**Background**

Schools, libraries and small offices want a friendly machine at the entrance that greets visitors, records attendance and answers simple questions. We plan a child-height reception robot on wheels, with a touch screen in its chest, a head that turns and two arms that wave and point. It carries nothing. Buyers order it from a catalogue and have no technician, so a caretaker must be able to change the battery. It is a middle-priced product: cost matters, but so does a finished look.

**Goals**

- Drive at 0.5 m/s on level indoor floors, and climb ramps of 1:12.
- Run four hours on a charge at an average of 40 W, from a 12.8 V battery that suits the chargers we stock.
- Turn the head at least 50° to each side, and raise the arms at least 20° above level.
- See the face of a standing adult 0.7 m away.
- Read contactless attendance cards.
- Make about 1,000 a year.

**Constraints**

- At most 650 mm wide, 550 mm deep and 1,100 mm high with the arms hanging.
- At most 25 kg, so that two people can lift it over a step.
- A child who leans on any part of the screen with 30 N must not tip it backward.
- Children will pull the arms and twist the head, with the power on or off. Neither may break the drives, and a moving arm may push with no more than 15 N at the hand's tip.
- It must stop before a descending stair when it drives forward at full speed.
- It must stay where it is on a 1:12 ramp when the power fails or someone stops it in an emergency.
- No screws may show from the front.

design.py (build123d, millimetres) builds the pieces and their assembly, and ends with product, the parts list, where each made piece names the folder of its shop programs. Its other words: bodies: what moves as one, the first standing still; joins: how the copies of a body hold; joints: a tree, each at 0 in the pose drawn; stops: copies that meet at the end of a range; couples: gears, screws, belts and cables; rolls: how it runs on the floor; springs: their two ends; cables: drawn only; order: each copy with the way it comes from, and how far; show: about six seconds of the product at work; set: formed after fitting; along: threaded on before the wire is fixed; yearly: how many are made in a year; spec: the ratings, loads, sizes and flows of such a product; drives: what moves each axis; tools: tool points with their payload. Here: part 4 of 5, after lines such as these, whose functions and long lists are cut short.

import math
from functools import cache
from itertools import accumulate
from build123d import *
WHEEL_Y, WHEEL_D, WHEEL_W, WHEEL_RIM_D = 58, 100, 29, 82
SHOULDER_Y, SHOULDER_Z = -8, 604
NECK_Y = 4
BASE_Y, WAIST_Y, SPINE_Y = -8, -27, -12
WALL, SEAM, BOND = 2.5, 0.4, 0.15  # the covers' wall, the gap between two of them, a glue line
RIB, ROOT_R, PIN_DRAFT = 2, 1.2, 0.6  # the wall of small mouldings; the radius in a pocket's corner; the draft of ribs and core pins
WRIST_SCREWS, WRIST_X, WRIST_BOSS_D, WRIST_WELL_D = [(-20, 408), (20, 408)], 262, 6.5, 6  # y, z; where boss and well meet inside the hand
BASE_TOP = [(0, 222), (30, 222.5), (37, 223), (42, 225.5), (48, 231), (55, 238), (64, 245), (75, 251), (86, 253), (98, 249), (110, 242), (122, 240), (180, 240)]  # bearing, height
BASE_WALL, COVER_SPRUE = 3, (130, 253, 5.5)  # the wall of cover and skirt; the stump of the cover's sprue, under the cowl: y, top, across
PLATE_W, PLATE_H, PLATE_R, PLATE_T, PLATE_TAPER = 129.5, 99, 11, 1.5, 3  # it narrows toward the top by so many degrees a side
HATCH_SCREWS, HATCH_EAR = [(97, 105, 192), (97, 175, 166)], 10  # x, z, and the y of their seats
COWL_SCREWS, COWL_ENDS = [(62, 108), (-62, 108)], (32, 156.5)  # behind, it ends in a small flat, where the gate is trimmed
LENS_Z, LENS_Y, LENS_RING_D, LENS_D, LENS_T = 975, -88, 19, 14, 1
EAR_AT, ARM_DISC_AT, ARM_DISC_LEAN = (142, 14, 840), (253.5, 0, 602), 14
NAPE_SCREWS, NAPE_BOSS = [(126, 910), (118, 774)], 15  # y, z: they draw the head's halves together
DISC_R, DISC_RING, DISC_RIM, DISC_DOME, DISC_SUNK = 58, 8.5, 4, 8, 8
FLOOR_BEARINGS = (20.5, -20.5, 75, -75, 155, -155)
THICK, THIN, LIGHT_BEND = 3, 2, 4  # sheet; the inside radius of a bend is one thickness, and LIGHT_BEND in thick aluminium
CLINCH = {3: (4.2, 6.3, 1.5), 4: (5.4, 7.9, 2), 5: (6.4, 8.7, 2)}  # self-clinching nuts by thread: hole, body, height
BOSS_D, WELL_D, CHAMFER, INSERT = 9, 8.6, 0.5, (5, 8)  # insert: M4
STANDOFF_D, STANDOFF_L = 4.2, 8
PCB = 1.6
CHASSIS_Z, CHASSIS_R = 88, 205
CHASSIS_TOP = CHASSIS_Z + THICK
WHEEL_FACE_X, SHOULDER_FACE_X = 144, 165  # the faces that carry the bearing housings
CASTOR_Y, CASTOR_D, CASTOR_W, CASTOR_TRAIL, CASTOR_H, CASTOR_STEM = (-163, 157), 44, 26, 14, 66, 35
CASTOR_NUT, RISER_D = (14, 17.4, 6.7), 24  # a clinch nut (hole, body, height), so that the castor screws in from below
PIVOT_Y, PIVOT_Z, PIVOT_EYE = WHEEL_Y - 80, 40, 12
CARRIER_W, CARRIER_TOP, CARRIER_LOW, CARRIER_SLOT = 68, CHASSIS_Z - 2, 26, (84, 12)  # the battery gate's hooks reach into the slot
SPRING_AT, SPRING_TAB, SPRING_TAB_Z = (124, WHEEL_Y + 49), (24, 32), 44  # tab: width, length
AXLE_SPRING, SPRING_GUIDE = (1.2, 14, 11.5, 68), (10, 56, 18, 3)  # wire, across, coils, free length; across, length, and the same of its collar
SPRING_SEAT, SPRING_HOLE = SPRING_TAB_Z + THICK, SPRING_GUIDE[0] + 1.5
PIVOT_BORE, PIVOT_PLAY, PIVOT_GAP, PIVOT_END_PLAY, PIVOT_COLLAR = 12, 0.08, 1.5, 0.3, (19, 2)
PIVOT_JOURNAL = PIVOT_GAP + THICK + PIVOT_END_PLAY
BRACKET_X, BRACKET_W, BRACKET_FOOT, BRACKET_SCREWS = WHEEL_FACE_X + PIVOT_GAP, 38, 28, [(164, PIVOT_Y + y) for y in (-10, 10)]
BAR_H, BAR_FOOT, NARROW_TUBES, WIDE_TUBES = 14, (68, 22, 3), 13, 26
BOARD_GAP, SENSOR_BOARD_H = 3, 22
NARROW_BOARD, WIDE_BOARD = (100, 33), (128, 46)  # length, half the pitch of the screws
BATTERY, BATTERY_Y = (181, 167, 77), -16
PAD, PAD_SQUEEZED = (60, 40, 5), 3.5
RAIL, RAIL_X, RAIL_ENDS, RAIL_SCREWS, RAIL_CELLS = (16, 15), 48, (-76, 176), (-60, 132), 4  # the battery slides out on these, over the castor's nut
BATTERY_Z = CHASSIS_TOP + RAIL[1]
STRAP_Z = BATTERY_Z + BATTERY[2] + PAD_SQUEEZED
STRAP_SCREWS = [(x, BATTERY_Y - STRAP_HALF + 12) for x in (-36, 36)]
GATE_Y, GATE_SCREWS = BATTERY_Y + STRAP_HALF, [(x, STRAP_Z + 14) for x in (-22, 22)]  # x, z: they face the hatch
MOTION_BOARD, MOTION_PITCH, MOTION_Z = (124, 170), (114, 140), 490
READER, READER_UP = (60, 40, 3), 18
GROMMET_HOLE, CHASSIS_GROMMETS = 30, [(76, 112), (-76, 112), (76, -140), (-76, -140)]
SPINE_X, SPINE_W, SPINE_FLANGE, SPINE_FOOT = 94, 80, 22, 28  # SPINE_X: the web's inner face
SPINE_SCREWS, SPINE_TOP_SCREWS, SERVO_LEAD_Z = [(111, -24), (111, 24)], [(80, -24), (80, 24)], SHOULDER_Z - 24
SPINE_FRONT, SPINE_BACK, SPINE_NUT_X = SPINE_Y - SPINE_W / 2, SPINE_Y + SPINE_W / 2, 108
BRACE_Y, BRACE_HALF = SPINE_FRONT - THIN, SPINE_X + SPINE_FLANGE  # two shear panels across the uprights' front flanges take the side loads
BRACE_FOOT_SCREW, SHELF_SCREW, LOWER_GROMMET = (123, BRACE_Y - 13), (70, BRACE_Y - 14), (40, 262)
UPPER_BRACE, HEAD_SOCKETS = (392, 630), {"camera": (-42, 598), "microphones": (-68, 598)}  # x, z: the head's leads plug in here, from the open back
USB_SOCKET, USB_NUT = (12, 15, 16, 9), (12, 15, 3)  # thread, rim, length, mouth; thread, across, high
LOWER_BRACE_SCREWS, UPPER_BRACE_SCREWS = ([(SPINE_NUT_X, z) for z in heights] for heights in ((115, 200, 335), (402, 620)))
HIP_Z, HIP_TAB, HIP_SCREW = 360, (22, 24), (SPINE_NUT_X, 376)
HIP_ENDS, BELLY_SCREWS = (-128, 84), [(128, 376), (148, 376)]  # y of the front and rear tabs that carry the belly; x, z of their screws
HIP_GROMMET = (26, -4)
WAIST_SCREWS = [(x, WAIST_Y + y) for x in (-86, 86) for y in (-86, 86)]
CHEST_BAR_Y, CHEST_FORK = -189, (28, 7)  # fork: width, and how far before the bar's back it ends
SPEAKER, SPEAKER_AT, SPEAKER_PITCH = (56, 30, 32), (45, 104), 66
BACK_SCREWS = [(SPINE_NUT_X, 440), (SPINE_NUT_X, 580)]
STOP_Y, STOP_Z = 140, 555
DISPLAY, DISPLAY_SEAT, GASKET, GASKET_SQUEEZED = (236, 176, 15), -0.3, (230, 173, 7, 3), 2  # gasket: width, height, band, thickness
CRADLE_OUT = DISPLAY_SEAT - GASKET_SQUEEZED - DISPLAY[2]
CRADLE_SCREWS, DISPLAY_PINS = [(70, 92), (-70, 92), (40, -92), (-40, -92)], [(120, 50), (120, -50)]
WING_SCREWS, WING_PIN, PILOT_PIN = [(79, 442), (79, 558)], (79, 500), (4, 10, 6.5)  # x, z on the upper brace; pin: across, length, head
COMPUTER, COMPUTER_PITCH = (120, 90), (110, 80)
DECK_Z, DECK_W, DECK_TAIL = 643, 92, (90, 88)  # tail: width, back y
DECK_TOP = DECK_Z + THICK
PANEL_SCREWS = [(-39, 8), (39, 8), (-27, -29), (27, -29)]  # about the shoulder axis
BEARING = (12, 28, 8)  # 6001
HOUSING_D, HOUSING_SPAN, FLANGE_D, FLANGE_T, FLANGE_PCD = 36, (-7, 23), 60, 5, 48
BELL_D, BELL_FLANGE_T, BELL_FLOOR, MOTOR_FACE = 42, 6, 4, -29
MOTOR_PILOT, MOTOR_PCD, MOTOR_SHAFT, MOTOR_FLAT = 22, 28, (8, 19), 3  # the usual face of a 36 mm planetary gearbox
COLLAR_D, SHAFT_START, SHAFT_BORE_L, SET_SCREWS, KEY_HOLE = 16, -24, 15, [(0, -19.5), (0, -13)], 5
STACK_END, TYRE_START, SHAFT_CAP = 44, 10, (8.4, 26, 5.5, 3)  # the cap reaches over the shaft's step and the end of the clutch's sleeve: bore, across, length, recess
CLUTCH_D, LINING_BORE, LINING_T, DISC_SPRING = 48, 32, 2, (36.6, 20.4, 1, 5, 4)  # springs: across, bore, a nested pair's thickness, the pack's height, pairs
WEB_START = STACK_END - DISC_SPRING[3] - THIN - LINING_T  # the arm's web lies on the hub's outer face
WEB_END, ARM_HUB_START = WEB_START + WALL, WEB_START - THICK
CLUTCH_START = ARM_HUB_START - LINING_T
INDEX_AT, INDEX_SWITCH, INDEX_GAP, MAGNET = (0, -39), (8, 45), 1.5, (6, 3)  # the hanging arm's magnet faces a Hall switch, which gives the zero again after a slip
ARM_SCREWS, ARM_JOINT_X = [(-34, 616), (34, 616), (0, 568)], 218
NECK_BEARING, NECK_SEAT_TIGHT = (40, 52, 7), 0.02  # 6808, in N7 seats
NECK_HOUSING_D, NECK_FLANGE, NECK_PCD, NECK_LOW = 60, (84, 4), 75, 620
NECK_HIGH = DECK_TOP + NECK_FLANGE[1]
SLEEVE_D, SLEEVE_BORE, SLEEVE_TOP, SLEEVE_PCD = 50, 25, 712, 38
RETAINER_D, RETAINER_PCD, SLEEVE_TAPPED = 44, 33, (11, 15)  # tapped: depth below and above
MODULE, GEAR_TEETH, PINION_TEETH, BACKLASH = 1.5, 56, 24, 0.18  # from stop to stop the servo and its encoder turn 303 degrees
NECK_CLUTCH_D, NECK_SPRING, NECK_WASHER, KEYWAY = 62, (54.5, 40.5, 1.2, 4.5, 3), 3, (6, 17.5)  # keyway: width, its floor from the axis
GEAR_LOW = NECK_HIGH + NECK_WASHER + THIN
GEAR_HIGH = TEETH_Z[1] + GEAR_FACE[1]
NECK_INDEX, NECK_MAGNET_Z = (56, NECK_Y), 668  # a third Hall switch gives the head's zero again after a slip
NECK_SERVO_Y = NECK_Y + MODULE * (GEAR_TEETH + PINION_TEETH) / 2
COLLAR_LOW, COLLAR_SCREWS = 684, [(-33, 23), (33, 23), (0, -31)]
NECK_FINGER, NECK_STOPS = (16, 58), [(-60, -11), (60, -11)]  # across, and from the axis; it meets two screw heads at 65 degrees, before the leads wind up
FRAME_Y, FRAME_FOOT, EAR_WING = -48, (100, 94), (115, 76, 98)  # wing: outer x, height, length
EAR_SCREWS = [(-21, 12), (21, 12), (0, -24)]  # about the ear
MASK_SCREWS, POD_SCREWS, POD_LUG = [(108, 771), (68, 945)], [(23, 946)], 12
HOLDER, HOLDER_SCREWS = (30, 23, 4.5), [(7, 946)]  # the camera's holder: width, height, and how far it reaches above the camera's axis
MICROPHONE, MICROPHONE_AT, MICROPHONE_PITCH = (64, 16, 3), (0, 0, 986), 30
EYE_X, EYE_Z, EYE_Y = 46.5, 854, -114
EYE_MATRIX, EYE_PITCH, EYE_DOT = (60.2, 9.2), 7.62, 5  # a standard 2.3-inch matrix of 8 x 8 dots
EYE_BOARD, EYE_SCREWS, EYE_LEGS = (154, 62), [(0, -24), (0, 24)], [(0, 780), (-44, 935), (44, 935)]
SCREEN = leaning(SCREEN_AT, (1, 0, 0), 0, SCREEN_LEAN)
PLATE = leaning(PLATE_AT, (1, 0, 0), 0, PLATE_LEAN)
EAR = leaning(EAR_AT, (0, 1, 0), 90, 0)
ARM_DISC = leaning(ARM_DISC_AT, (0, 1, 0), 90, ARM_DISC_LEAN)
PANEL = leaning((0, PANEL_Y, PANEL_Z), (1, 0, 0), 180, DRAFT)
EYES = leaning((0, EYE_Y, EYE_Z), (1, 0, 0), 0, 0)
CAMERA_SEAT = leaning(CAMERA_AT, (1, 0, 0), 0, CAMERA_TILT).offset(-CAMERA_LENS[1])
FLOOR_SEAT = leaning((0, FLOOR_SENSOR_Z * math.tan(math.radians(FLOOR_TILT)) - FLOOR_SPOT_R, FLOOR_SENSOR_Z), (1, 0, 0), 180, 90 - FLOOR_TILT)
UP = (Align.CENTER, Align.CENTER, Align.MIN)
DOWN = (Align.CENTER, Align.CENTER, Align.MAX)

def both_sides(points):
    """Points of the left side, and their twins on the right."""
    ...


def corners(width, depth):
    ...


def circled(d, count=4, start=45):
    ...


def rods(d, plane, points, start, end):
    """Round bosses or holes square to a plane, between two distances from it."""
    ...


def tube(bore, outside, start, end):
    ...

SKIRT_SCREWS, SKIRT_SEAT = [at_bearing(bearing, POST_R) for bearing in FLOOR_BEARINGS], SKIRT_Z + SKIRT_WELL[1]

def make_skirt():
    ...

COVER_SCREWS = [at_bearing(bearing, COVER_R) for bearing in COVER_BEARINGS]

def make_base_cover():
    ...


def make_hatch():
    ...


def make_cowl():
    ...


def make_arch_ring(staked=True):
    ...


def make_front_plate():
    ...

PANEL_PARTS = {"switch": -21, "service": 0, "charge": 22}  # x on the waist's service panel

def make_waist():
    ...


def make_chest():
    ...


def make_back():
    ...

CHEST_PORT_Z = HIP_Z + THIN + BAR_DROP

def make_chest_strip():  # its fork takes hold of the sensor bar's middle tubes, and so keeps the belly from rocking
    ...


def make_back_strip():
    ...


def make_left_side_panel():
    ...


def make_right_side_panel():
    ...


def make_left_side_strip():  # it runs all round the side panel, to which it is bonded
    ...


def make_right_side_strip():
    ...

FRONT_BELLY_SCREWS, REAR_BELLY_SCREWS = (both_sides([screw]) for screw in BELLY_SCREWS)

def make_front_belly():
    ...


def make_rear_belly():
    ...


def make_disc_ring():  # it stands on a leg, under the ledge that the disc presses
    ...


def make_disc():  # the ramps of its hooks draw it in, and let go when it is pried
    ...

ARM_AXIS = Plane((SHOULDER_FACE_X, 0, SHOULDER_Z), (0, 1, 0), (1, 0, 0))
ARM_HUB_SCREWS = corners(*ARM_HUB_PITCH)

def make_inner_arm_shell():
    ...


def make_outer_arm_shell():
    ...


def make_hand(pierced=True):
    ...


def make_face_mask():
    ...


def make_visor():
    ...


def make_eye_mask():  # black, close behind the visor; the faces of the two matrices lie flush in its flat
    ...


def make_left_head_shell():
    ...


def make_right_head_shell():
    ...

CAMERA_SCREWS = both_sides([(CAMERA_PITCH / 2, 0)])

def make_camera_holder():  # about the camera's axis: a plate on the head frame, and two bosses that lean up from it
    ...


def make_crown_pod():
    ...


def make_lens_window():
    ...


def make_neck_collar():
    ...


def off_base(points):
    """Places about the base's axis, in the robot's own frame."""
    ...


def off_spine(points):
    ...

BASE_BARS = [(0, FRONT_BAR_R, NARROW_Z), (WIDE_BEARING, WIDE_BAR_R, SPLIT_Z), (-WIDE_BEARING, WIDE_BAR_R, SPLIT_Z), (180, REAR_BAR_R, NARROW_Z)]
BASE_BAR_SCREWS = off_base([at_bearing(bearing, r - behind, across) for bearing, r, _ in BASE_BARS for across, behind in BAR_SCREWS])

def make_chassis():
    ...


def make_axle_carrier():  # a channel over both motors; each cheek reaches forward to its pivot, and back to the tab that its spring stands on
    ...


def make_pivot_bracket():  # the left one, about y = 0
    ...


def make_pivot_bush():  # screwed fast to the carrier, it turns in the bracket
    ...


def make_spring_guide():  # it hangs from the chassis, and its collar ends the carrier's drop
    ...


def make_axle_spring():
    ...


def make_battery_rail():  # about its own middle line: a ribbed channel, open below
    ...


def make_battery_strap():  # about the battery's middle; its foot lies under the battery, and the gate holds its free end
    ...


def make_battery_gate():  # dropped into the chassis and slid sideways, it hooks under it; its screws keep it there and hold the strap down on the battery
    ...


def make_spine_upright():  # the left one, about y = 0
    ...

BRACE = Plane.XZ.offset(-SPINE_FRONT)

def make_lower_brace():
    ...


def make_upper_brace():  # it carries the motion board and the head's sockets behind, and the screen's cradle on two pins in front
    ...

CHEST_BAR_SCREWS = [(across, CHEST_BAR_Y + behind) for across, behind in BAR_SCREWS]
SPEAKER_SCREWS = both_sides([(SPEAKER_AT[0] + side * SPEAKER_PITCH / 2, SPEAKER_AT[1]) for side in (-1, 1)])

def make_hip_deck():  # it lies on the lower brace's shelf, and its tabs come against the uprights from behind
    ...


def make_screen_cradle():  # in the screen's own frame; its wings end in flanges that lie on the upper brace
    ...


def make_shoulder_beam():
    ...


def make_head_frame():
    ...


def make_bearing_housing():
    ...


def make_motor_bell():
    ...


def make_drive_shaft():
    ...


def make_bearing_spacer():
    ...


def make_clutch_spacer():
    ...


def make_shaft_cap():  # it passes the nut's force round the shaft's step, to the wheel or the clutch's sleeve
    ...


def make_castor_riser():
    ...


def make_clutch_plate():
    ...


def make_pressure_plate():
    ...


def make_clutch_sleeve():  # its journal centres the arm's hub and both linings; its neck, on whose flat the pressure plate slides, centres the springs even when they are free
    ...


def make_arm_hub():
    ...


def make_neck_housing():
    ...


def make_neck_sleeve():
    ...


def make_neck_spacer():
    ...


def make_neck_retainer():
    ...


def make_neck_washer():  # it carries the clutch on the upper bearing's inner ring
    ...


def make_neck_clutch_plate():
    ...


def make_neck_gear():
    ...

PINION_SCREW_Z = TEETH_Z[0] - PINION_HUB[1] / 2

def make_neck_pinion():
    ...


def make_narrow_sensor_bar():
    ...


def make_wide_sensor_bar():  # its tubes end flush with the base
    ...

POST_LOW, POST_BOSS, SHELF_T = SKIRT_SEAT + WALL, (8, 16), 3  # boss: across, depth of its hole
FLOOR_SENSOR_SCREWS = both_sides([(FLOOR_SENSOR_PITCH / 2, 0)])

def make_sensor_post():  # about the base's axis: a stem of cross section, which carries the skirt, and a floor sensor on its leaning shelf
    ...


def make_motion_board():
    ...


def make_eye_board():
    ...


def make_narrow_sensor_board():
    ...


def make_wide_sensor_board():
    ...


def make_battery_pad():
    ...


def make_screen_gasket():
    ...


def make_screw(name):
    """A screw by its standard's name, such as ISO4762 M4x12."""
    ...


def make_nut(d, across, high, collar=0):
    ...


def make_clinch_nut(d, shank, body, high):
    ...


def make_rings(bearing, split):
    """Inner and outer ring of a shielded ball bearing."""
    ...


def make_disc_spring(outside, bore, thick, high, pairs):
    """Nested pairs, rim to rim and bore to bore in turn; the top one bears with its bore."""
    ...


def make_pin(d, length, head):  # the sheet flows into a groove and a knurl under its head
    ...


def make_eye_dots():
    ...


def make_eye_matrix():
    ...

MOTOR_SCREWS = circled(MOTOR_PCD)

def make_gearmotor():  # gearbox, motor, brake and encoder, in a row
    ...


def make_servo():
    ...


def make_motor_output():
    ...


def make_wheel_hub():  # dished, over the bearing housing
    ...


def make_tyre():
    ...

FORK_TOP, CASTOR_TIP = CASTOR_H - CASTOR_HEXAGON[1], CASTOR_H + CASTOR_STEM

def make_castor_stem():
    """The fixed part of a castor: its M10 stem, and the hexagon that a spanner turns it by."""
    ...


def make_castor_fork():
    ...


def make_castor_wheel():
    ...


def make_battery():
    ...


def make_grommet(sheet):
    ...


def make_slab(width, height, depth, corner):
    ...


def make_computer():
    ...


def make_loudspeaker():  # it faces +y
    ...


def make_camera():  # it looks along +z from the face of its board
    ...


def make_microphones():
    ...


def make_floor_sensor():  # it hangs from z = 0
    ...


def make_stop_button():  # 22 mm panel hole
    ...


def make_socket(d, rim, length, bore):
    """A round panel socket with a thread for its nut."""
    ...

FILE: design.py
def make_rocker_switch():
    with BuildPart() as part:
        Box(21, 15, 2, align=UP)
        Box(19, 12.7, 11, align=DOWN)
        Box(7.8, 4.8, 17.1, align=DOWN)
        with BuildSketch(Plane.XZ):
            Polygon((-8.3, 2), (8.3, 2), (8.3, 5.1), (-8.3, 3.1), align=None)
            Polygon((-10.1, -WALL - 0.1), (-9.4, -7), (9.4, -7), (10.1, -WALL - 0.1), align=None)  # its clips
        extrude(amount=5, both=True)
    return part.part


# ================================================================ places
X, Y, Z = (1, 0, 0), (0, 1, 0), (0, 0, 1)
NX, NY, NZ = (-1, 0, 0), (0, -1, 0), (0, 0, -1)


def facing(plane, points, out=0.0, way=1):
    """Places on a plane, so far out from it, that look along its normal (way 1) or against it (-1)."""
    return [plane.location * Pos(*p, out) * Rot(0 if way > 0 else 180, 0, 0) for p in points]


def pair(place, y):
    """A place on the left, and the same on the right, turned half round the upright through y."""
    return [Pos(0, y, 0) * Rot(0, 0, turn) * place for turn in (0, 180)]


def within(outer, inner):
    return [a * b for a in outer for b in inner]


BASE, NECK = Pos(0, BASE_Y, 0), Pos(0, NECK_Y, 0)
WHEELS = pair(Plane((WHEEL_FACE_X, 0, WHEEL_D / 2), NZ, X).location, WHEEL_Y)
SHOULDERS = pair(ARM_AXIS.location, SHOULDER_Y)
UNITS = WHEELS + SHOULDERS
ARMS = pair(Pos(), SHOULDER_Y)
EARS = pair(Pos(0, -EAR_AT[1], 0) * EAR.location, EAR_AT[1])
DISCS = EARS + pair(ARM_DISC.location, SHOULDER_Y)
PINION = Pos(0, NECK_SERVO_Y, 0) * Rot(0, 0, 90 + 180 / PINION_TEETH)
NECK_SERVO, ON_DECK = Pos(0, NECK_SERVO_Y, 0) * Rot(0, 0, 90), Pos(0, 0, DECK_Z - MOTOR_FACE)
CASTORS = [Pos(0, y, 0) for y in CASTOR_Y]
PIVOTS = pair(Plane((WHEEL_FACE_X, 0, PIVOT_Z), NZ, X).location, PIVOT_Y)
SPRING_GUIDES = facing(Plane.XY, both_sides([SPRING_AT]), CHASSIS_Z, -1)
PIVOT_BUSH_L, SPRING_GUIDE_L = PIVOT_JOURNAL + PIVOT_COLLAR[1], SPRING_GUIDE[1] + SPRING_GUIDE[3]
POSTS = [BASE * Rot(0, 0, bearing) for bearing in FLOOR_BEARINGS]
BARS = [BASE * Rot(0, 0, bearing) * Pos(0, -r, z) for bearing, r, z in BASE_BARS]
NARROW_BARS, WIDE_BARS = [BARS[0], Location((0, CHEST_BAR_Y, CHEST_PORT_Z), (0, 180, 0)), BARS[3]], BARS[1:3]
BEHIND_BAR = Plane.XZ.offset(-BOARD_GAP - PCB)
MOTION = Plane((0, BRACE_Y + STANDOFF_L, MOTION_Z), NX, Y)
COMPUTER_FACE = CRADLE_OUT - STANDOFF_L
PANEL_PLACE = {name: PANEL.location * Pos(x, 0, 0) for name, x in PANEL_PARTS.items()}
STOP = Plane((0, STOP_Y, STOP_Z), X, Y).location
PAD_Z = BATTERY_Z + BATTERY[2] / 2
PADS = [Pos(0, BATTERY_Y, STRAP_Z - PAD[2]), *pair(Location((SPINE_X - PAD[2], 0, PAD_Z), (0, 90, 90)), SPINE_Y)]

HATCH_PLACES = [BASE * place for x, z, y in both_sides(HATCH_SCREWS) for place in facing(Plane.XZ, [(x, z)], -y, -1)]
GROMMETS = (facing(Plane.XY, both_sides([HIP_GROMMET]), HIP_Z) + within(pair(Pos(), SPINE_Y), facing(Plane.YZ, [(0, SERVO_LEAD_Z)], SPINE_X))
            + facing(BRACE, both_sides([LOWER_GROMMET])))
INDEX_TAIL, NECK_INDEX_TAIL = (magnet - INDEX_GAP - INDEX_SWITCH[1] for magnet in (ARM_HUB_START, NECK_MAGNET_Z))
HEAD_SOCKET_PLACES = facing(BRACE, HEAD_SOCKETS.values(), 0, -1)

# Screws by their use: standard and size, places. Machine screws and set screws have a thread-locking patch
SCREWS = {
    "Motor screw": ("ISO4762 M3x10", within(UNITS, facing(Plane.XY, MOTOR_SCREWS, MOTOR_FACE + BELL_FLOOR)) + within([NECK_SERVO], facing(Plane.XY, MOTOR_SCREWS, DECK_TOP))),
    "Housing screw": ("ISO4762 M4x16", within(UNITS, facing(Plane.XY, circled(FLANGE_PCD), FLANGE_T))),
    "Shaft set screw": ("ISO4026 M4x5", within(UNITS, facing(Plane.YZ, SET_SCREWS, MOTOR_FLAT + 5))),
    "Pinion set screw": ("ISO4026 M4x6", within([PINION], facing(Plane.YZ, [(0, PINION_SCREW_Z)], MOTOR_FLAT + 6))),
    "Bracket screw": ("ISO4762 M5x10", facing(Plane.XY, both_sides(BRACKET_SCREWS), CHASSIS_Z - THICK, -1)),
    "Pivot screw": ("ISO4762 M5x12", within(PIVOTS, [Pos(0, 0, PIVOT_BUSH_L)])),
    "Guide screw": ("ISO4762 M5x65", within(SPRING_GUIDES, [Pos(0, 0, SPRING_GUIDE_L)])),
    "Spine screw": ("ISO4762 M5x8", facing(Plane.XY, off_spine(SPINE_SCREWS), CHASSIS_TOP + THIN)),
    "Strap screw": ("ISO7380 M4x8", facing(Plane.XY, STRAP_SCREWS, CHASSIS_TOP + THIN)),
    "Brace foot screw": ("ISO4762 M5x8", facing(Plane.XY, both_sides([BRACE_FOOT_SCREW]), CHASSIS_TOP + THIN)),
    "Lower brace screw": ("ISO7380 M4x8", facing(BRACE, both_sides(LOWER_BRACE_SCREWS), THIN)),
    "Upper brace screw": ("ISO7380 M4x8", facing(BRACE, both_sides(UPPER_BRACE_SCREWS), THIN)),
    "Gate screw": ("ISO4762 M4x8", facing(Plane.XZ, GATE_SCREWS, -GATE_Y - THIN, -1)),
    "Rail screw": ("TAPPING 4.2x16", facing(Plane.XY, both_sides([(RAIL_X, y) for y in RAIL_SCREWS]), CHASSIS_Z, -1)),
    "Hatch screw": ("ISO7380 M4x10", within(HATCH_PLACES, [Pos(0, 0, WALL)])),
    "Bar screw": ("ISO7380 M4x10", facing(Plane.XY, BASE_BAR_SCREWS, CHASSIS_Z - BAR_FOOT[2], -1)),
    "Chest bar screw": ("ISO7380 M4x8", facing(Plane.XY, CHEST_BAR_SCREWS, HIP_Z + THIN + BAR_FOOT[2])),
    "Sensor board screw": ("TAPPING 2.9x9.5", within(NARROW_BARS, facing(BEHIND_BAR, both_sides([(NARROW_BOARD[1], 0)]), 0, -1))
                           + within(WIDE_BARS, facing(BEHIND_BAR, both_sides([(WIDE_BOARD[1], 0)]), 0, -1))),
    "Floor sensor screw": ("ISO7380 M3x8", within(POSTS, facing(FLOOR_SEAT, FLOOR_SENSOR_SCREWS, SHELF_T))),
    "Post screw": ("TAPPING 4.2x16", facing(Plane.XY, off_base(SKIRT_SCREWS), CHASSIS_TOP)),
    "Skirt screw": ("TAPPING 4.2x16", facing(Plane.XY, off_base(SKIRT_SCREWS), SKIRT_SEAT, -1)),
    "Cover screw": ("ISO7380 M4x10", facing(Plane.XY, off_base(COVER_SCREWS), CHASSIS_Z, -1)),
    "Cowl screw": ("TAPPING 4.2x16", facing(Plane.XY, COWL_SCREWS, BASE_TOP[-1][1] - BASE_WALL, -1)),
    "Motion board screw": ("ISO7380 M3x6", facing(MOTION, corners(*MOTION_PITCH), PCB)),
    "Waist screw": ("TAPPING 4.2x16", facing(Plane.XY, WAIST_SCREWS, HIP_Z + THIN)),
    "Hip screw": ("ISO7380 M4x8", facing(Plane.XZ, both_sides([HIP_SCREW]), -SPINE_BACK - THIN, -1)),
    "Shelf screw": ("ISO7380 M4x8", facing(Plane.XY, both_sides([SHELF_SCREW]), HIP_Z + THIN)),
    "Belly screw": ("ISO7380 M4x8", facing(Plane.XZ, FRONT_BELLY_SCREWS, -HIP_ENDS[0] - THIN, -1)),
    "Rear belly screw": ("ISO4762 M4x8", facing(Plane.XZ, REAR_BELLY_SCREWS, -HIP_ENDS[1] - WALL, -1)),
    "Loudspeaker screw": ("ISO7380 M3x6", facing(Plane.XY, SPEAKER_SCREWS, HIP_Z + THIN + 2)),
    "Beam screw": ("ISO7380 M4x8", facing(Plane.XY, off_spine(SPINE_TOP_SCREWS), DECK_TOP)),
    "Neck stop screw": ("ISO4762 M5x8", facing(Plane.XY, NECK_STOPS, DECK_TOP)),
    "Neck housing screw": ("ISO7380 M4x10", within([NECK], facing(Plane.XY, circled(NECK_PCD), NECK_HIGH))),
    "Retainer screw": ("ISO7380 M3x8", within([NECK], facing(Plane.XY, circled(RETAINER_PCD, 3, 90), NECK_LOW - THIN, -1))),
    "Cradle screw": ("TAPPING 2.9x9.5", facing(SCREEN, CRADLE_SCREWS, CRADLE_OUT - THIN, -1)),
    "Computer screw": ("ISO7380 M3x6", facing(SCREEN, corners(*COMPUTER_PITCH), COMPUTER_FACE - PCB, -1)),
    "Wing screw": ("ISO7380 M4x8", facing(BRACE, both_sides(WING_SCREWS), 0, -1)),
    "Back screw": ("ISO4762 M4x8", facing(Plane.XZ, both_sides(BACK_SCREWS), -SPINE_BACK - WALL, -1)),
    "Side panel screw": ("ISO7380 M4x8", within(SHOULDERS, facing(Plane.XY, PANEL_SCREWS, WALL))),
    "Arm screw": ("TAPPING 4.2x16", within(ARMS, facing(Plane.YZ, ARM_SCREWS, ARM_JOINT_X + WALL))),
    "Wrist screw": ("TAPPING 2.9x13", within(ARMS, facing(Plane.YZ, WRIST_SCREWS, WRIST_X - WALL, -1))),
    "Hub screw": ("ISO7380 M3x6", within(SHOULDERS, facing(Plane.XY, ARM_HUB_SCREWS, WEB_END))),
    "Collar screw": ("TAPPING 2.9x13", facing(Plane.XY, COLLAR_SCREWS, SLEEVE_TOP + THICK)),
    "Head screw": ("ISO4762 M4x12", within([NECK], facing(Plane.XY, circled(SLEEVE_PCD), SLEEVE_TOP + THICK))),
    "Camera screw": ("TAPPING 2.9x9.5", facing(CAMERA_SEAT, CAMERA_SCREWS)),
    "Holder screw": ("ISO7380 M3x8", facing(Plane.XZ, both_sides(HOLDER_SCREWS), RIB - FRAME_Y)),
    "Microphone screw": ("TAPPING 2.9x9.5", facing(Plane(MICROPHONE_AT), both_sides([(MICROPHONE_PITCH / 2, 0)]), 0, -1)),
    "Pod screw": ("ISO7380 M3x8", facing(Plane.XZ, both_sides(POD_SCREWS), RIB - FRAME_Y)),
    "Eye board screw": ("TAPPING 2.9x9.5", facing(EYES, EYE_SCREWS, -EYE_MATRIX[1] - PCB, -1)),
    "Eye mask screw": ("ISO7380 M4x8", facing(Plane.XZ, EYE_LEGS, WALL - FRAME_Y)),
    "Face screw": ("ISO7380 M4x10", facing(Plane.XZ, both_sides(MASK_SCREWS), -FRAME_Y - THICK, -1)),
    "Ear screw": ("ISO4762 M4x25", within(EARS, facing(Plane.XY, EAR_SCREWS, -DISC_SUNK))),
    "Nape screw": ("TAPPING 4.2x16", facing(Plane.YZ, NAPE_SCREWS, WALL)),
}
CLINCHED = {  # the piece of sheet that has clinch nuts for these screws, and the grip between head and nut
    "Bracket screw": ("Chassis", 2 * THICK), "Pivot screw": ("Axle carrier", PIVOT_BUSH_L + THICK), "Guide screw": ("Chassis", SPRING_GUIDE_L + THICK),
    "Spine screw": ("Chassis", THIN + THICK), "Strap screw": ("Chassis", THIN + THICK), "Gate screw": ("Battery strap", 2 * THIN),
    "Brace foot screw": ("Chassis", THIN + THICK), "Lower brace screw": ("Spine upright", 2 * THIN), "Upper brace screw": ("Spine upright", 2 * THIN),
    "Shelf screw": ("Lower brace", 2 * THIN), "Rear belly screw": ("Hip deck", WALL + THIN),
    "Bar screw": ("Chassis", BAR_FOOT[2] + THICK), "Chest bar screw": ("Hip deck", BAR_FOOT[2] + THIN), "Loudspeaker screw": ("Hip deck", 2 + THIN),
    "Hip screw": ("Spine upright", 2 * THIN), "Back screw": ("Spine upright", WALL + THIN), "Beam screw": ("Spine upright", THICK + THIN), "Wing screw": ("Screen cradle", 2 * THIN),
    "Neck stop screw": ("Shoulder beam", THICK), "Neck housing screw": ("Shoulder beam", NECK_FLANGE[1] + THICK), "Side panel screw": ("Shoulder beam", WALL + THICK),
    "Holder screw": ("Head frame", RIB + THICK), "Pod screw": ("Head frame", RIB + THICK), "Eye mask screw": ("Head frame", WALL + THICK),
    "Ear screw": ("Head frame", EAR_AT[0] - DISC_SUNK - EAR_WING[0] + THICK)}
INSERTS = {"Face screw": ("Face mask", THICK), "Hatch screw": ("Base cover", WALL), "Cover screw": ("Base cover", THICK), "Belly screw": ("Front belly", THIN)}  # the same for inserts
NUTS = {d: [(f"{sheet}-{2 if sheet == 'Spine upright' and place.position.X < 0 else 1}", place * Pos(0, 0, -grip) * Rot(180, 0, 0))
            for use, (sheet, grip) in CLINCHED.items() if f"M{d}x" in SCREWS[use][0] for place in SCREWS[use][1]] for d in CLINCH}


def nuts(d):
    return copies(make_clinch_nut(d, *CLINCH[d]), [place for _, place in NUTS[d]])


def screws(use):
    name, places = SCREWS[use]
    return copies(make_screw(name), places)


def copies(piece, places):
    return [place * piece for place in places]


def out(places, *distances):
    """Each place, moved along its own z by each distance."""
    return within(places, [Pos(0, 0, distance) for distance in distances])


if __name__ == "__main__":
    inner_ring, outer_ring = make_rings(BEARING, 17.1)
    neck_inner_ring, neck_outer_ring = make_rings(NECK_BEARING, 44.5)
    bearing_places = out(UNITS, HOUSING_SPAN[0], HOUSING_SPAN[1] - BEARING[2])
    neck_bearing_places = out([NECK], NECK_LOW, NECK_HIGH - NECK_BEARING[2])
    output, fork, castor_wheel = make_motor_output(), make_castor_fork(), Location((0, CASTOR_TRAIL, CASTOR_D / 2), (0, 90, 0))
    assembly = Compound(children=[
        make_chassis(),  # Chassis-1
        make_axle_carrier(),  # Axle carrier-1
        *copies(make_pivot_bracket(), pair(Pos(), PIVOT_Y)),  # Pivot bracket
        *copies(make_pivot_bush(), PIVOTS),  # Pivot bush
        *copies(make_spring_guide(), SPRING_GUIDES),  # Spring guide
        *copies(make_axle_spring(), facing(Plane.XY, both_sides([SPRING_AT]), SPRING_SEAT)),  # Axle spring
        *copies(make_bearing_housing(), UNITS),  # Bearing housing
        *copies(inner_ring, bearing_places),  # Inner ring
        *copies(outer_ring, bearing_places),  # Outer ring
        *copies(make_bearing_spacer(), out(UNITS, HOUSING_SPAN[0] + BEARING[2])),  # Bearing spacer
        *copies(make_drive_shaft(), UNITS),  # Drive shaft
        *copies(make_motor_bell(), UNITS),  # Motor bell
        *copies(make_gearmotor(), WHEELS),  # Gearmotor
        *copies(output, WHEELS),  # Gearmotor output
        *copies(make_wheel_hub(), WHEELS),  # Wheel hub
        *copies(make_tyre(), WHEELS),  # Tyre
        *copies(make_shaft_cap(), out(UNITS, STACK_END)),  # Shaft cap
        *copies(make_nut(8, 13, 6.8, 2.4), out(UNITS, STACK_END + SHAFT_CAP[2])),  # Shaft nut
        CASTORS[0] * make_castor_stem(),  # Front castor stem-1
        CASTORS[0] * fork,  # Front castor fork-1
        CASTORS[0] * castor_wheel * make_castor_wheel(),  # Front castor wheel-1
        CASTORS[1] * make_castor_stem(),  # Rear castor stem-1
        CASTORS[1] * fork,  # Rear castor fork-1
        CASTORS[1] * castor_wheel * make_castor_wheel(),  # Rear castor wheel-1
        *copies(make_castor_riser(), out(CASTORS, CASTOR_H)),  # Castor riser
        *copies(make_clinch_nut(10, *CASTOR_NUT), out(CASTORS, CHASSIS_TOP)),  # Castor nut
        *copies(make_grommet(THICK), facing(Plane.XY, CHASSIS_GROMMETS, CHASSIS_Z)),  # Chassis grommet

        *copies(make_narrow_sensor_bar(), NARROW_BARS),  # Narrow sensor bar
        *copies(make_wide_sensor_bar(), WIDE_BARS),  # Wide sensor bar
        *copies(make_narrow_sensor_board(), within(NARROW_BARS, [BEHIND_BAR.location])),  # Narrow sensor board
        *copies(make_wide_sensor_board(), within(WIDE_BARS, [BEHIND_BAR.location])),  # Wide sensor board
        *copies(make_sensor_post(), POSTS),  # Sensor post
        *copies(make_floor_sensor(), within(POSTS, [FLOOR_SEAT.location])),  # Floor sensor
        *copies(make_battery_rail(), facing(Plane.XY, both_sides([(RAIL_X, 0)]))),  # Battery rail
        Pos(0, BATTERY_Y, BATTERY_Z) * make_battery(),  # Battery-1
        make_battery_gate(),  # Battery gate-1
        *copies(make_battery_pad(), PADS),  # Battery pad
        Pos(0, BATTERY_Y, 0) * make_battery_strap(),  # Battery strap-1
        *copies(tube(3, STANDOFF_D, 0, STANDOFF_L), facing(MOTION, corners(*MOTION_PITCH), -STANDOFF_L) + facing(SCREEN, corners(*COMPUTER_PITCH), CRADLE_OUT, -1)),  # Standoff
        MOTION.location * make_motion_board(),  # Motion board-1
        BASE * make_skirt(),  # Skirt-1
        BASE * make_hatch(),  # Hatch-1
        make_cowl(),  # Cowl-1
        *copies(make_arch_ring(), pair(Pos(), BASE_Y)),  # Arch ring
        BASE * PLATE.location * Pos(0, 0, -PLATE_T) * make_front_plate(),  # Front plate-1
        BASE * PLATE.location * Pos(0, READER_UP, -PLATE_T - READER[2]) * make_slab(*READER, 3),  # Card reader-1
        *copies(make_spine_upright(), pair(Pos(), SPINE_Y)),  # Spine upright
        make_lower_brace(),  # Lower brace-1
        make_upper_brace(),  # Upper brace-1
        *copies(make_socket(*USB_SOCKET), HEAD_SOCKET_PLACES),  # Head socket
        *copies(make_nut(*USB_NUT), out(HEAD_SOCKET_PLACES, -THIN - USB_NUT[2])),  # Head socket nut
        make_waist(),  # Waist-1
        PANEL_PLACE["switch"] * make_rocker_switch(),  # Main switch-1
        PANEL_PLACE["charge"] * make_socket(8, 10, 13, 5.7),  # Charge socket-1
        PANEL_PLACE["charge"] * Pos(0, 0, -WALL - 4) * make_nut(8, 13, 4),  # Charge socket nut-1
        PANEL_PLACE["service"] * make_socket(*USB_SOCKET),  # Service socket-1
        PANEL_PLACE["service"] * Pos(0, 0, -WALL - USB_NUT[2]) * make_nut(*USB_NUT),  # Service socket nut-1
        make_hip_deck(),  # Hip deck-1
        *copies(make_grommet(THIN), GROMMETS),  # Spine grommet
        *copies(make_loudspeaker(), facing(Plane.XY, both_sides([SPEAKER_AT]), HIP_Z + THIN)),  # Loudspeaker
        make_front_belly(),  # Front belly-1
        make_rear_belly(),  # Rear belly-1
        *copies(tube(4, INSERT[0], -INSERT[1], 0), [place for use, (_, grip) in INSERTS.items() for place in out(SCREWS[use][1], -grip)]),  # Insert
        make_shoulder_beam(),  # Shoulder beam-1
        *copies(make_servo(), SHOULDERS + [NECK_SERVO * ON_DECK]),  # Servo
        *copies(output, SHOULDERS + [PINION * ON_DECK]),  # Servo output
        *copies(rods(INDEX_SWITCH[0], Plane.XY, [(0, 0)], 0, INDEX_SWITCH[1])[0], within(SHOULDERS, facing(Plane.XY, [INDEX_AT], INDEX_TAIL)) + facing(Plane.XY, [NECK_INDEX], NECK_INDEX_TAIL)),  # Index switch
        *copies(make_nut(8, 13, 4), within(SHOULDERS, facing(Plane.XY, [INDEX_AT], -THICK, -1)) + facing(Plane.XY, [NECK_INDEX], DECK_Z, -1)),  # Index switch nut
        make_chest(),  # Chest-1
        make_chest_strip(),  # Chest strip-1
        SCREEN.location * Pos(0, 0, DISPLAY_SEAT - GASKET[3]) * make_screen_gasket(),  # Screen gasket-1
        SCREEN.location * Pos(0, 0, CRADLE_OUT) * make_slab(*DISPLAY, 6),  # Touchscreen-1
        SCREEN.location * make_screen_cradle(),  # Screen cradle-1
        *copies(make_pin(*PILOT_PIN), facing(BRACE, both_sides([WING_PIN]), 2 * THIN, -1)),  # Pilot pin
        SCREEN.location * Pos(0, 0, COMPUTER_FACE) * Rot(0, 180, 0) * make_computer(),  # Computer-1
        make_back(),  # Back-1
        make_back_strip(),  # Back strip-1
        STOP * make_stop_button(),  # Stop button-1
        STOP * Pos(0, 0, -WALL - 5) * make_nut(22, 27, 5),  # Stop button nut-1
        make_left_side_panel(),  # Left side panel-1
        make_right_side_panel(),  # Right side panel-1
        make_left_side_strip(),  # Left side strip-1
        make_right_side_strip(),  # Right side strip-1
        *copies(make_clutch_spacer(), out(SHOULDERS, HOUSING_SPAN[1])),  # Clutch spacer
        *copies(make_clutch_plate(), out(SHOULDERS, CLUTCH_START - THIN)),  # Clutch plate
        *copies(make_clutch_sleeve(), out(SHOULDERS, CLUTCH_START)),  # Clutch sleeve
        *copies(tube(LINING_BORE, CLUTCH_D, 0, LINING_T), out(SHOULDERS, CLUTCH_START, WEB_START)),  # Clutch lining
        *copies(make_arm_hub(), out(SHOULDERS, ARM_HUB_START)),  # Arm hub
        *copies(rods(MAGNET[0], Plane.XY, [(0, 0)], 0, MAGNET[1])[0], within(SHOULDERS, facing(Plane.XY, [INDEX_AT], ARM_HUB_START)) + facing(Plane.XY, [NECK_INDEX], NECK_MAGNET_Z)),  # Index magnet
        *copies(make_pressure_plate(), out(SHOULDERS, WEB_START + LINING_T)),  # Pressure plate
        *copies(make_disc_spring(*DISC_SPRING), out(SHOULDERS, STACK_END - DISC_SPRING[3])),  # Disc spring
        *copies(make_inner_arm_shell(), ARMS),  # Inner arm shell
        *copies(make_outer_arm_shell(), ARMS),  # Outer arm shell
        *copies(make_hand(), ARMS),  # Hand
        *copies(make_disc(), DISCS),  # Disc
        *copies(make_disc_ring(), DISCS),  # Disc ring
        NECK * make_neck_housing(),  # Neck housing-1
        *copies(neck_inner_ring, neck_bearing_places),  # Neck inner ring
        *copies(neck_outer_ring, neck_bearing_places),  # Neck outer ring
        NECK * Pos(0, 0, NECK_LOW + NECK_BEARING[2]) * make_neck_spacer(),  # Neck spacer-1
        NECK * make_neck_sleeve(),  # Neck sleeve-1
        NECK * Pos(0, 0, NECK_LOW - THIN) * make_neck_retainer(),  # Neck retainer-1
        NECK * make_neck_gear(),  # Neck gear-1
        NECK * Pos(0, 0, NECK_HIGH) * make_neck_washer(),  # Neck washer-1
        *copies(make_neck_clutch_plate(), out([NECK], GEAR_LOW - THIN, GEAR_HIGH)),  # Neck clutch plate
        NECK * Pos(0, 0, GEAR_HIGH + THIN) * make_disc_spring(*NECK_SPRING),  # Neck disc spring-1
        PINION * make_neck_pinion(),  # Neck pinion-1
        make_neck_collar(),  # Neck collar-1
        make_head_frame(),  # Head frame-1
        CAMERA_SEAT.location * make_camera_holder(),  # Camera holder-1
        CAMERA_SEAT.location * make_camera(),  # Camera-1
        make_crown_pod(),  # Crown pod-1
        Plane((0, LENS_Y + 1.5, LENS_Z), X, NY).location * make_lens_window(),  # Lens window-1
        Pos(MICROPHONE_AT) * make_microphones(),  # Microphones-1
        make_eye_mask(),  # Eye mask-1
        *copies(make_eye_matrix(), facing(EYES, both_sides([(EYE_X, 0)]))),  # Eye matrix
        *copies(make_eye_dots(), facing(EYES, both_sides([(EYE_X, 0)]))),  # Eye dots
        EYES.location * Pos(0, 0, -EYE_MATRIX[1] - PCB) * make_eye_board(),  # Eye board-1
        make_face_mask(),  # Face mask-1
        make_visor(),  # Visor-1
        make_left_head_shell(),  # Left head shell-1
        make_right_head_shell(),  # Right head shell-1
        *nuts(3),  # M3 clinch nut
        *nuts(4),  # M4 clinch nut
        *nuts(5),  # M5 clinch nut
        *screws("Motor screw"),  # Motor screw
        *screws("Housing screw"),  # Housing screw
        *screws("Shaft set screw"),  # Shaft set screw
        *screws("Pinion set screw"),  # Pinion set screw
        *screws("Bracket screw"),  # Bracket screw
        *screws("Pivot screw"),  # Pivot screw
        *screws("Guide screw"),  # Guide screw
        *screws("Spine screw"),  # Spine screw
        *screws("Strap screw"),  # Strap screw
        *screws("Brace foot screw"),  # Brace foot screw
        *screws("Lower brace screw"),  # Lower brace screw
        *screws("Upper brace screw"),  # Upper brace screw
        *screws("Gate screw"),  # Gate screw
        *screws("Rail screw"),  # Rail screw
        *screws("Hatch screw"),  # Hatch screw
        *screws("Bar screw"),  # Bar screw
        *screws("Chest bar screw"),  # Chest bar screw
        *screws("Sensor board screw"),  # Sensor board screw
        *screws("Floor sensor screw"),  # Floor sensor screw
        *screws("Post screw"),  # Post screw
        *screws("Skirt screw"),  # Skirt screw
        *screws("Cover screw"),  # Cover screw
        *screws("Cowl screw"),  # Cowl screw
        *screws("Motion board screw"),  # Motion board screw
        *screws("Waist screw"),  # Waist screw
        *screws("Hip screw"),  # Hip screw
        *screws("Shelf screw"),  # Shelf screw
        *screws("Belly screw"),  # Belly screw
        *screws("Rear belly screw"),  # Rear belly screw
        *screws("Loudspeaker screw"),  # Loudspeaker screw
        *screws("Beam screw"),  # Beam screw
        *screws("Neck stop screw"),  # Neck stop screw
        *screws("Neck housing screw"),  # Neck housing screw
        *screws("Retainer screw"),  # Retainer screw
        *screws("Cradle screw"),  # Cradle screw
        *screws("Computer screw"),  # Computer screw
        *screws("Wing screw"),  # Wing screw
        *screws("Back screw"),  # Back screw
        *screws("Side panel screw"),  # Side panel screw
        *screws("Arm screw"),  # Arm screw
        *screws("Wrist screw"),  # Wrist screw
        *screws("Hub screw"),  # Hub screw
        *screws("Collar screw"),  # Collar screw
        *screws("Head screw"),  # Head screw
        *screws("Camera screw"),  # Camera screw
        *screws("Holder screw"),  # Holder screw
        *screws("Microphone screw"),  # Microphone screw
        *screws("Pod screw"),  # Pod screw
        *screws("Eye board screw"),  # Eye board screw
        *screws("Eye mask screw"),  # Eye mask screw
        *screws("Face screw"),  # Face screw
        *screws("Ear screw"),  # Ear screw
        *screws("Nape screw"),  # Nape screw
        BASE * make_base_cover(),  # Base cover-1
    ])


# ================================================================ product
WHITE, GREY, SILVER, BLACK = "#f5f5f5 paint", "#5a5a5a plastic", "#b4b4b4 paint", "#1c1c1c plastic"
MADE = [  # material, finish, pieces
    ("ABS", WHITE, "Base cover, Hatch, Front belly, Rear belly, Chest, Back, Left side panel, Right side panel, Inner arm shell, Outer arm shell"),
    ("ABS", WHITE, "Disc, Neck collar, Crown pod, Face mask, Left head shell, Right head shell"),
    ("ABS", SILVER, "Arch ring, Disc ring"),
    ("ABS", GREY, "Skirt, Cowl, Chest strip, Back strip, Left side strip, Right side strip"),
    ("ABS", "#2e2e2e plastic", "Waist"),
    ("ABS", BLACK, "Narrow sensor bar, Wide sensor bar, Sensor post, Battery rail, Eye mask, Camera holder"),
    ("TPE", GREY, "Hand"),
    ("PC", "clear", "Visor"),  # smoked, so that it looks black
    ("acrylic", "#fbfdfd plastic", "Front plate"),
    ("acrylic", "#9a9a9a plastic", "Lens window"),
    ("mild steel S235", "zinc steel", "Chassis, Axle carrier, Pivot bracket, Shoulder beam"),
    ("spring steel", "steel", "Axle spring"),
    ("steel DC01", "zinc steel", "Battery strap, Battery gate, Spine upright"),
    ("aluminium 5052-H32", "aluminium", "Lower brace, Upper brace, Hip deck, Screen cradle, Head frame"),
    ("stainless steel 304", "stainless steel", "Clutch plate, Pressure plate, Arm hub, Neck retainer, Neck clutch plate"),
    ("aluminium 6061-T6", "aluminium", "Bearing housing, Motor bell, Bearing spacer, Clutch spacer, Castor riser, Spring guide, Neck housing, Neck spacer, Neck washer, Neck sleeve"),
    ("stainless steel 303", "stainless steel", "Drive shaft, Shaft cap"),
    ("acetal (POM)", "white plastic", "Neck gear"),
    ("brass C360", "brass", "Neck pinion, Clutch sleeve, Pivot bush"),
    ("foam", "black foam", "Battery pad, Screen gasket"),
    ("FR4", "green", "Motion board, Eye board, Narrow sensor board, Wide sensor board"),
]


def thread(male, d, pitch, start, end):
    return {"male": male, "d": d, "pitch": pitch, "from": list(start), "to": list(end)}


def tapped(points, start, end):
    return [thread(False, 3, 0.5, (*p, start), (*p, end)) for p in points]


def unit(name, finish, material, grams, threads=()):
    return {"bought": name, "finish": finish, "material": material, "grams": grams, **({"threads": threads} if threads else {})}


GEARMOTOR_NAME = "DC gear motor 36 mm, 12 V 20 W, 1.8 ohm, 51:1, 120 rpm, with Hall encoder and power-off brake 12 V 2.4 W, 40 mN m"
SERVO_NAME = "bus servo 12 V 30 W, 5 N m at stall, metal gears 300:1, 33 rpm, magnetic output encoder, 8 mm D-shaft"
MATRIX_NAME = "LED dot matrix 8 x 8, 2.3 inch, blue, 5 mm dots, 5 V 0.7 W"
WHEEL_NAME = "wheel 100 x 29, polyurethane tyre on a dished nylon hub, 12 mm D-bore"
CASTOR_NAME, CASTOR_ENDS = f"swivel castor 44 mm with M10 x {CASTOR_STEM} stem", ("Front", "Rear")
MOTOR_THREADS = tapped(MOTOR_SCREWS, MOTOR_FACE, MOTOR_FACE - 8)
BOUGHT = {
    "Inner ring": {"bought": "BEARING 6001"}, "Outer ring": {"bought": "BEARING 6001"},
    "Neck inner ring": unit("ball bearing 6808-2Z 40 x 52 x 7", "steel", "steel", 13), "Neck outer ring": unit("ball bearing 6808-2Z 40 x 52 x 7", "steel", "steel", 20),
    "Gearmotor": unit(GEARMOTOR_NAME, "zinc steel", "steel", 460, MOTOR_THREADS), "Gearmotor output": unit(GEARMOTOR_NAME, "steel", "steel", 12),
    "Servo": unit(SERVO_NAME, BLACK, "aluminium", 170, MOTOR_THREADS), "Servo output": unit(SERVO_NAME, "steel", "steel", 12),
    "Wheel hub": unit(WHEEL_NAME, "#cbbd8a plastic", "PA6", 110), "Tyre": unit(WHEEL_NAME, "black rubber", "TPU", 85),
    **{f"{end} castor {part}": unit(CASTOR_NAME, finish, material, grams, threads) for end in CASTOR_ENDS for part, finish, material, grams, threads in (
        ("stem", "zinc steel", "steel", 50, [thread(True, 10, 1.5, (0, 0, CASTOR_TIP), (0, 0, CASTOR_H))]),
        ("fork", "blackened steel", "steel", 70, ()), ("wheel", BLACK, "PA6", 40, ()))},
    "Shaft nut": {"bought": "ISO7040 M8"}, **{f"M{d} clinch nut": {"bought": f"CLINCH M{d}"} for d in CLINCH},
    "Castor nut": unit("self-clinching nut M10, knurled under its body", "zinc steel", "steel", 9, [thread(False, 10, 1.5, (0, 0, CASTOR_NUT[2]), (0, 0, -0.9))]),
    "Standoff": {"bought": "STANDOFF M3x8"}, "Insert": {"bought": "INSERT M4x8"},
    "Clutch lining": unit("friction lining 48 x 32 x 2", "#6b4a2f plastic", "phenolic laminate", 3),
    "Disc spring": unit("pack of eight ball-bearing disc springs 36.6 x 20.4 x 0.5, free height 7.2", "blackened steel", "spring steel", 22),
    "Neck disc spring": unit("pack of six ball-bearing disc springs 54.5 x 40.5 x 0.6, free height 6.3", "blackened steel", "spring steel", 29),
    "Index switch": unit("Hall proximity switch M8 x 45, 5 V 0.05 W", "steel", "brass", 12, [thread(True, 8, 1, (0, 0, INDEX_SWITCH[1]), (0, 0, 0))]),
    "Index switch nut": {"bought": "ISO4035 M8x1"}, "Index magnet": {"bought": "MAGNET 6x3"},
    "Pilot pin": unit("self-clinching pilot pin 4 x 10, knurled under its head", "stainless steel", "steel", 1),
    "Eye matrix": unit(MATRIX_NAME, BLACK, "PC", 24), "Eye dots": unit(MATRIX_NAME, "#5f9fc8 plastic", "PC", 8),
    "Chassis grommet": unit("rubber grommet for a 30 mm hole in 3 mm sheet", "black rubber", "rubber", 3),
    "Spine grommet": unit("rubber grommet for a 30 mm hole in 2 mm sheet", "black rubber", "rubber", 3),
    "Battery": unit("LiFePO4 battery 12.8 V 18 Ah with protection board and thermistor", "#24458c plastic", "ABS", 2300),
    "Floor sensor": unit("infrared floor distance sensor 20 to 150 mm, 5 V 0.1 W, output 0 to 3 V", BLACK, "ABS", 6, tapped(FLOOR_SENSOR_SCREWS, 0, -6)),
    "Card reader": unit("NFC card reader module 5 V 0.3 W", "green", "FR4", 9),
    "Main switch": {"bought": "SWITCH rocker", "finish": BLACK},
    "Charge socket": unit("panel socket 5.5 x 2.5 barrel, 14.6 V 4 A, M8 thread", "steel", "brass", 4, [thread(True, 8, 1, (0, 0, 0), (0, 0, -8))]),
    "Charge socket nut": {"bought": "ISO4035 M8x1"},
    **dict.fromkeys(("Service socket", "Head socket"), unit("USB-C panel socket, M12 thread, with its lead", BLACK, "PA6", 6, [thread(True, 12, 1, (0, 0, 0), (0, 0, -8))])),
    **dict.fromkeys(("Service socket nut", "Head socket nut"), unit("panel nut M12x1", "steel", "brass", 2, [thread(False, 12, 1, (0, 0, 0), (0, 0, 3))])),
    "Stop button": unit("latching emergency stop switch 22 mm, 24 V 5 A", "#c8201a plastic", "PA6", 45, [thread(True, 22, 1, (0, 0, 0), (0, 0, -12))]),
    "Stop button nut": unit("panel nut M22x1", BLACK, "PA6", 3, [thread(False, 22, 1, (0, 0, 0), (0, 0, 5))]),
    "Loudspeaker": unit("boxed loudspeaker 4 ohm 3 W", BLACK, "ABS", 55),
    "Touchscreen": unit("10.4-inch LCD touchscreen 1024 x 768, 12 V 6 W", "#14222e plastic", "glass", 620),
    "Computer": unit("ARM computer board 12 V 10 W, input 9 to 18 V, with heat sink, wireless and audio amplifier", "#1f5f3a plastic", "FR4", 140),
    "Camera": unit("USB board camera 5 V 1 W, lens of 100 x 80 degrees", BLACK, "FR4", 6),
    "Microphones": unit("USB two-microphone array in rubber boots 5 V 0.2 W", "green", "FR4", 8),
    **{use: {"bought": name} for use, (name, _) in SCREWS.items()},
}


def named(piece, *numbers):
    return [f"{piece}-{n}" for n in numbers]


def share(piece, k, each):
    """The kth set of so many copies of a piece."""
    return named(piece, *range((k - 1) * each + 1, k * each + 1))


def first(*pieces):
    return [f"{piece}-1" for piece in pieces]


def every(*uses):
    return [copy for use in uses for copy in share(use, 1, len(SCREWS[use][1]))]


def shaft_body(k):
    return [*share("Inner ring", k, 2), *share("Shaft set screw", k, 2), *(f"{piece}-{k}" for piece in ("Drive shaft", "Bearing spacer", "Shaft cap", "Shaft nut"))]


SIDES = {1: "left", 2: "right"}
NUT_COPIES = [(f"M{d} clinch nut-{k}", sheet, place) for d in NUTS for k, (sheet, place) in enumerate(NUTS[d], 1)]
BODIES = {
    "frame": first("Chassis"),
    "axle": ["Axle carrier-1", *share("Outer ring", 1, 4), *share("Motor screw", 1, 8), *share("Housing screw", 1, 8)]
            + [f"{piece}-{k}" for piece in ("Bearing housing", "Motor bell", "Gearmotor", "Pivot bush", "Pivot screw") for k in SIDES]
            + [nut for nut, sheet, _ in NUT_COPIES if sheet == "Axle carrier-1"],
    **{f"{side} wheel": shaft_body(k) + [f"{piece}-{k}" for piece in ("Gearmotor output", "Wheel hub", "Tyre")] for k, side in SIDES.items()},
    # an arm is one body with its shaft, and the head with its gear, until the clutch slips; the servo then turns it to its index switch
    **{f"{side} arm": shaft_body(k + 2) + share("Clutch lining", k, 2) + share("Arm screw", k, 3) + share("Wrist screw", k, 2) + share("Hub screw", k, 4) + [f"Disc-{k + 2}", f"Disc ring-{k + 2}"]
       + [f"{piece}-{k}" for piece in ("Servo output", "Clutch spacer", "Clutch plate", "Clutch sleeve", "Arm hub", "Index magnet", "Pressure plate", "Disc spring",
                                       "Inner arm shell", "Outer arm shell", "Hand")] for k, side in SIDES.items()},
    "head": first("Neck sleeve", "Neck spacer", "Neck retainer", "Neck washer", "Neck gear", "Neck disc spring", "Neck collar", "Head frame", "Camera holder", "Camera", "Crown pod", "Lens window", "Microphones", "Eye mask",
                  "Eye board", "Face mask", "Visor", "Left head shell", "Right head shell")
            + named("Neck clutch plate", 1, 2) + named("Index magnet", 3) + named("Neck inner ring", 1, 2) + named("Disc", 1, 2) + named("Disc ring", 1, 2) + named("Eye matrix", 1, 2) + named("Eye dots", 1, 2)
            + every("Retainer screw", "Collar screw", "Head screw", "Camera screw", "Holder screw", "Microphone screw", "Pod screw", "Eye board screw", "Eye mask screw", "Face screw", "Ear screw", "Nape screw")
            + share("Insert", 1, 4) + [nut for nut, sheet, _ in NUT_COPIES if sheet == "Head frame-1"],
    "neck pinion": ["Servo output-3", "Neck pinion-1", "Pinion set screw-1"],
    **{f"{end.lower()} castor {part}": first(f"{end} castor {part}") for end in CASTOR_ENDS for part in ("fork", "wheel")},
}


def hinge(name, on, moves, at, axis, limits=None):
    return {"name": name, "type": "hinge", "on": on, "moves": moves, "at": list(at), "axis": list(axis), **({"range": limits} if limits else {})}


def swing(y, z, height):
    """The angle about the carrier's pivot that takes a point to this height."""
    back, up = y - PIVOT_Y, z - PIVOT_Z
    return round(math.degrees(math.asin((height - PIVOT_Z) / math.hypot(back, up)) - math.atan2(up, back)), 2)


AXLE_RANGE = [-swing(SPRING_AT[1] + SPRING_GUIDE[2] / 2, CHASSIS_Z - SPRING_GUIDE[1], SPRING_TAB_Z), swing(WHEEL_Y + CARRIER_W / 2, CARRIER_TOP, CHASSIS_Z)]
JOINTS = [
    hinge("suspension", "frame", "axle", (0, PIVOT_Y, PIVOT_Z), X, AXLE_RANGE),  # the wheels sink where the floor falls away
    *(hinge(f"{side} wheel", "axle", f"{side} wheel", WHEELS[k - 1].position, X) for k, side in SIDES.items()),
    *(hinge(f"{side} shoulder", "frame", f"{side} arm", SHOULDERS[k - 1].position, NX, [-30, 120]) for k, side in SIDES.items()),
    hinge("head yaw", "frame", "head", (0, NECK_Y, NECK_HIGH), Z, [-60, 60]),
    hinge("neck pinion", "frame", "neck pinion", (0, NECK_SERVO_Y, DECK_Z), Z),
    *(hinge(f"{end} swivel", "frame", f"{end} castor fork", (0, y, FORK_TOP), Z) for end, y in zip(("front", "rear"), CASTOR_Y)),
    *(hinge(f"{end} castor", f"{end} castor fork", f"{end} castor wheel", (0, y + CASTOR_TRAIL, CASTOR_D / 2), X) for end, y in zip(("front", "rear"), CASTOR_Y)),
]

JOINS = [
    *([ring, "Base cover-1", "stake"] for ring in named("Arch ring", 1, 2)),
    *([*first(a, b), "glue"] for a, b in (("Front plate", "Base cover"), ("Card reader", "Front plate"), ("Chest strip", "Front belly"), ("Back strip", "Rear belly"),
                                         ("Left side strip", "Left side panel"), ("Right side strip", "Right side panel"), ("Screen gasket", "Chest"),
                                         ("Visor", "Face mask"), ("Lens window", "Crown pod"))),
    ["Battery pad-1", "Battery strap-1", "glue"], *([f"Battery pad-{k + 1}", f"Spine upright-{k}", "glue"] for k in SIDES),
    *([f"Index magnet-{k}", f"Arm hub-{k}", "glue"] for k in SIDES), ["Index magnet-3", "Neck collar-1", "glue"],
    *([f"Eye matrix-{k}", "Eye board-1", "solder"] for k in SIDES),  # by 16 pins
    *([f"Disc-{k}", shell, "snap"] for k, shell in enumerate(first("Left head shell", "Right head shell") + named("Outer arm shell", 1, 2), 1)),
    *([copy, "Upper brace-1", "press"] for copy in share("Standoff", 1, 4)),
    *([copy, "Screen cradle-1", "press"] for copy in share("Standoff", 2, 4) + named("Pilot pin", 1, 2)),
    *([nut, sheet, "press"] for nut, sheet, _ in NUT_COPIES), *([nut, "Chassis-1", "press"] for nut in named("Castor nut", 1, 2)),
    *([f"Insert-{k}", f"{cover}-1", "press"]  # knurled, and melted in
      for k, cover in enumerate((cover for use, (cover, _) in INSERTS.items() for _ in every(use)), 1)),
    *([f"Neck outer ring-{k}", "Neck housing-1", "press"] for k in (1, 2)),
    ["Main switch-1", "Waist-1", "snap"],
]


# ---------------------------------------------------------------- order of assembly
def put(what, way=None, travel=30):
    step = {"put": [what] if isinstance(what, str) else what}
    return step if way is None else {**step, "from": list(way), "travel": travel}


def group(name, steps, way, travel):
    """Built aside, then put in as one."""
    return [{"group": name, "steps": steps}, put(f"@{name}", way, travel)]


def with_nuts(piece):
    """A piece of sheet, and the clinch nuts that are pressed into it."""
    return [put(piece), *(put(nut, Plane(place).z_dir, 10) for nut, sheet, place in NUT_COPIES if sheet == piece)]


def drive_steps(k, motor):
    """Bearing unit k and its motor, onto the sheet that carries them. The wheels' motors lie tail to tail, so they come first, from below."""
    outward = Vector(X if k % 2 else NX)
    rings = [[f"Inner ring-{n}", f"Outer ring-{n}"] for n in (2 * k - 1, 2 * k)]
    bearings = [put(f"Bearing housing-{k}"), put(rings[0], -outward, 12), put(f"Bearing spacer-{k}", outward), put(rings[1], outward, 12), put(f"Drive shaft-{k}", -outward, 70)]
    bell = [put(f"Motor bell-{k}"), put(motor, -outward), put(share("Motor screw", k, 4), outward, 36)]
    housing = group(f"bearing unit {k}", bearings, outward, 30)
    units = group(f"motor unit {k}", bell, NZ, 60) + housing if k <= len(WHEELS) else housing + group(f"motor unit {k}", bell, -outward, 30)
    return [*units, put(share("Housing screw", k, 4), outward, 40), put(share("Shaft set screw", k, 2), Plane(UNITS[k - 1]).x_dir)]


def wheel_steps(k):
    """Drive, wheel and pivot of one side, onto the carrier."""
    outward = X if k == 1 else NX
    return [*drive_steps(k, [f"Gearmotor-{k}", f"Gearmotor output-{k}"]), put([f"Wheel hub-{k}", f"Tyre-{k}"], outward, 55),
            *(put(f"{piece}-{k}", outward) for piece in ("Shaft cap", "Shaft nut", "Pivot bracket", "Pivot bush", "Pivot screw"))]


def bar_steps(kind, k, number, way):
    behind = -Plane((NARROW_BARS + WIDE_BARS)[number - 1] * BEHIND_BAR.location).z_dir
    steps = [put(f"{kind} sensor bar-{k}"), put(f"{kind} sensor board-{k}", behind), put(share("Sensor board screw", number, 2), behind)]
    return group(f"sensor bar {number}", steps, way, 60)


def disc_steps(k):
    way = Plane(DISCS[k - 1]).z_dir
    return [put(f"Disc ring-{k}", way), put(f"Disc-{k}", way)]


def floor_sensor_steps(k):
    behind = Plane(POSTS[k - 1] * FLOOR_SEAT.location).z_dir
    return group(f"floor sensor {k}", [put(f"Sensor post-{k}"), put(f"Floor sensor-{k}", -behind), put(share("Floor sensor screw", k, 2), behind)], NZ, 70)


def arm_steps(k):
    """The clutch goes onto its shaft, which a key holds against the nut; the arm is built aside, and comes off again by four screws under its disc."""
    outward, linings = Vector(X if k == 1 else NX), share("Clutch lining", k, 2)
    before = [f"Clutch spacer-{k}", f"Clutch plate-{k}", f"Clutch sleeve-{k}", linings[0]]
    after = [linings[1], f"Pressure plate-{k}", f"Disc spring-{k}", f"Shaft cap-{k + 2}", f"Shaft nut-{k + 2}"]
    shells = [put(f"Inner arm shell-{k}"), put(f"Hand-{k}", outward, 60), put(f"Outer arm shell-{k}", outward, 60), put(share("Arm screw", k, 3), outward, 40),
              put(share("Wrist screw", k, 2), -outward, 60)]
    return [*(put(copy, outward, 60) for copy in before), *group(f"arm hub {k}", [put(f"Arm hub-{k}"), put(f"Index magnet-{k}", outward)], outward, 60),
            *(put(copy, outward, 60) for copy in after), *group(f"arm {k}", shells, outward, 60), put(share("Hub screw", k, 4), outward, 60), *disc_steps(k + 2)]
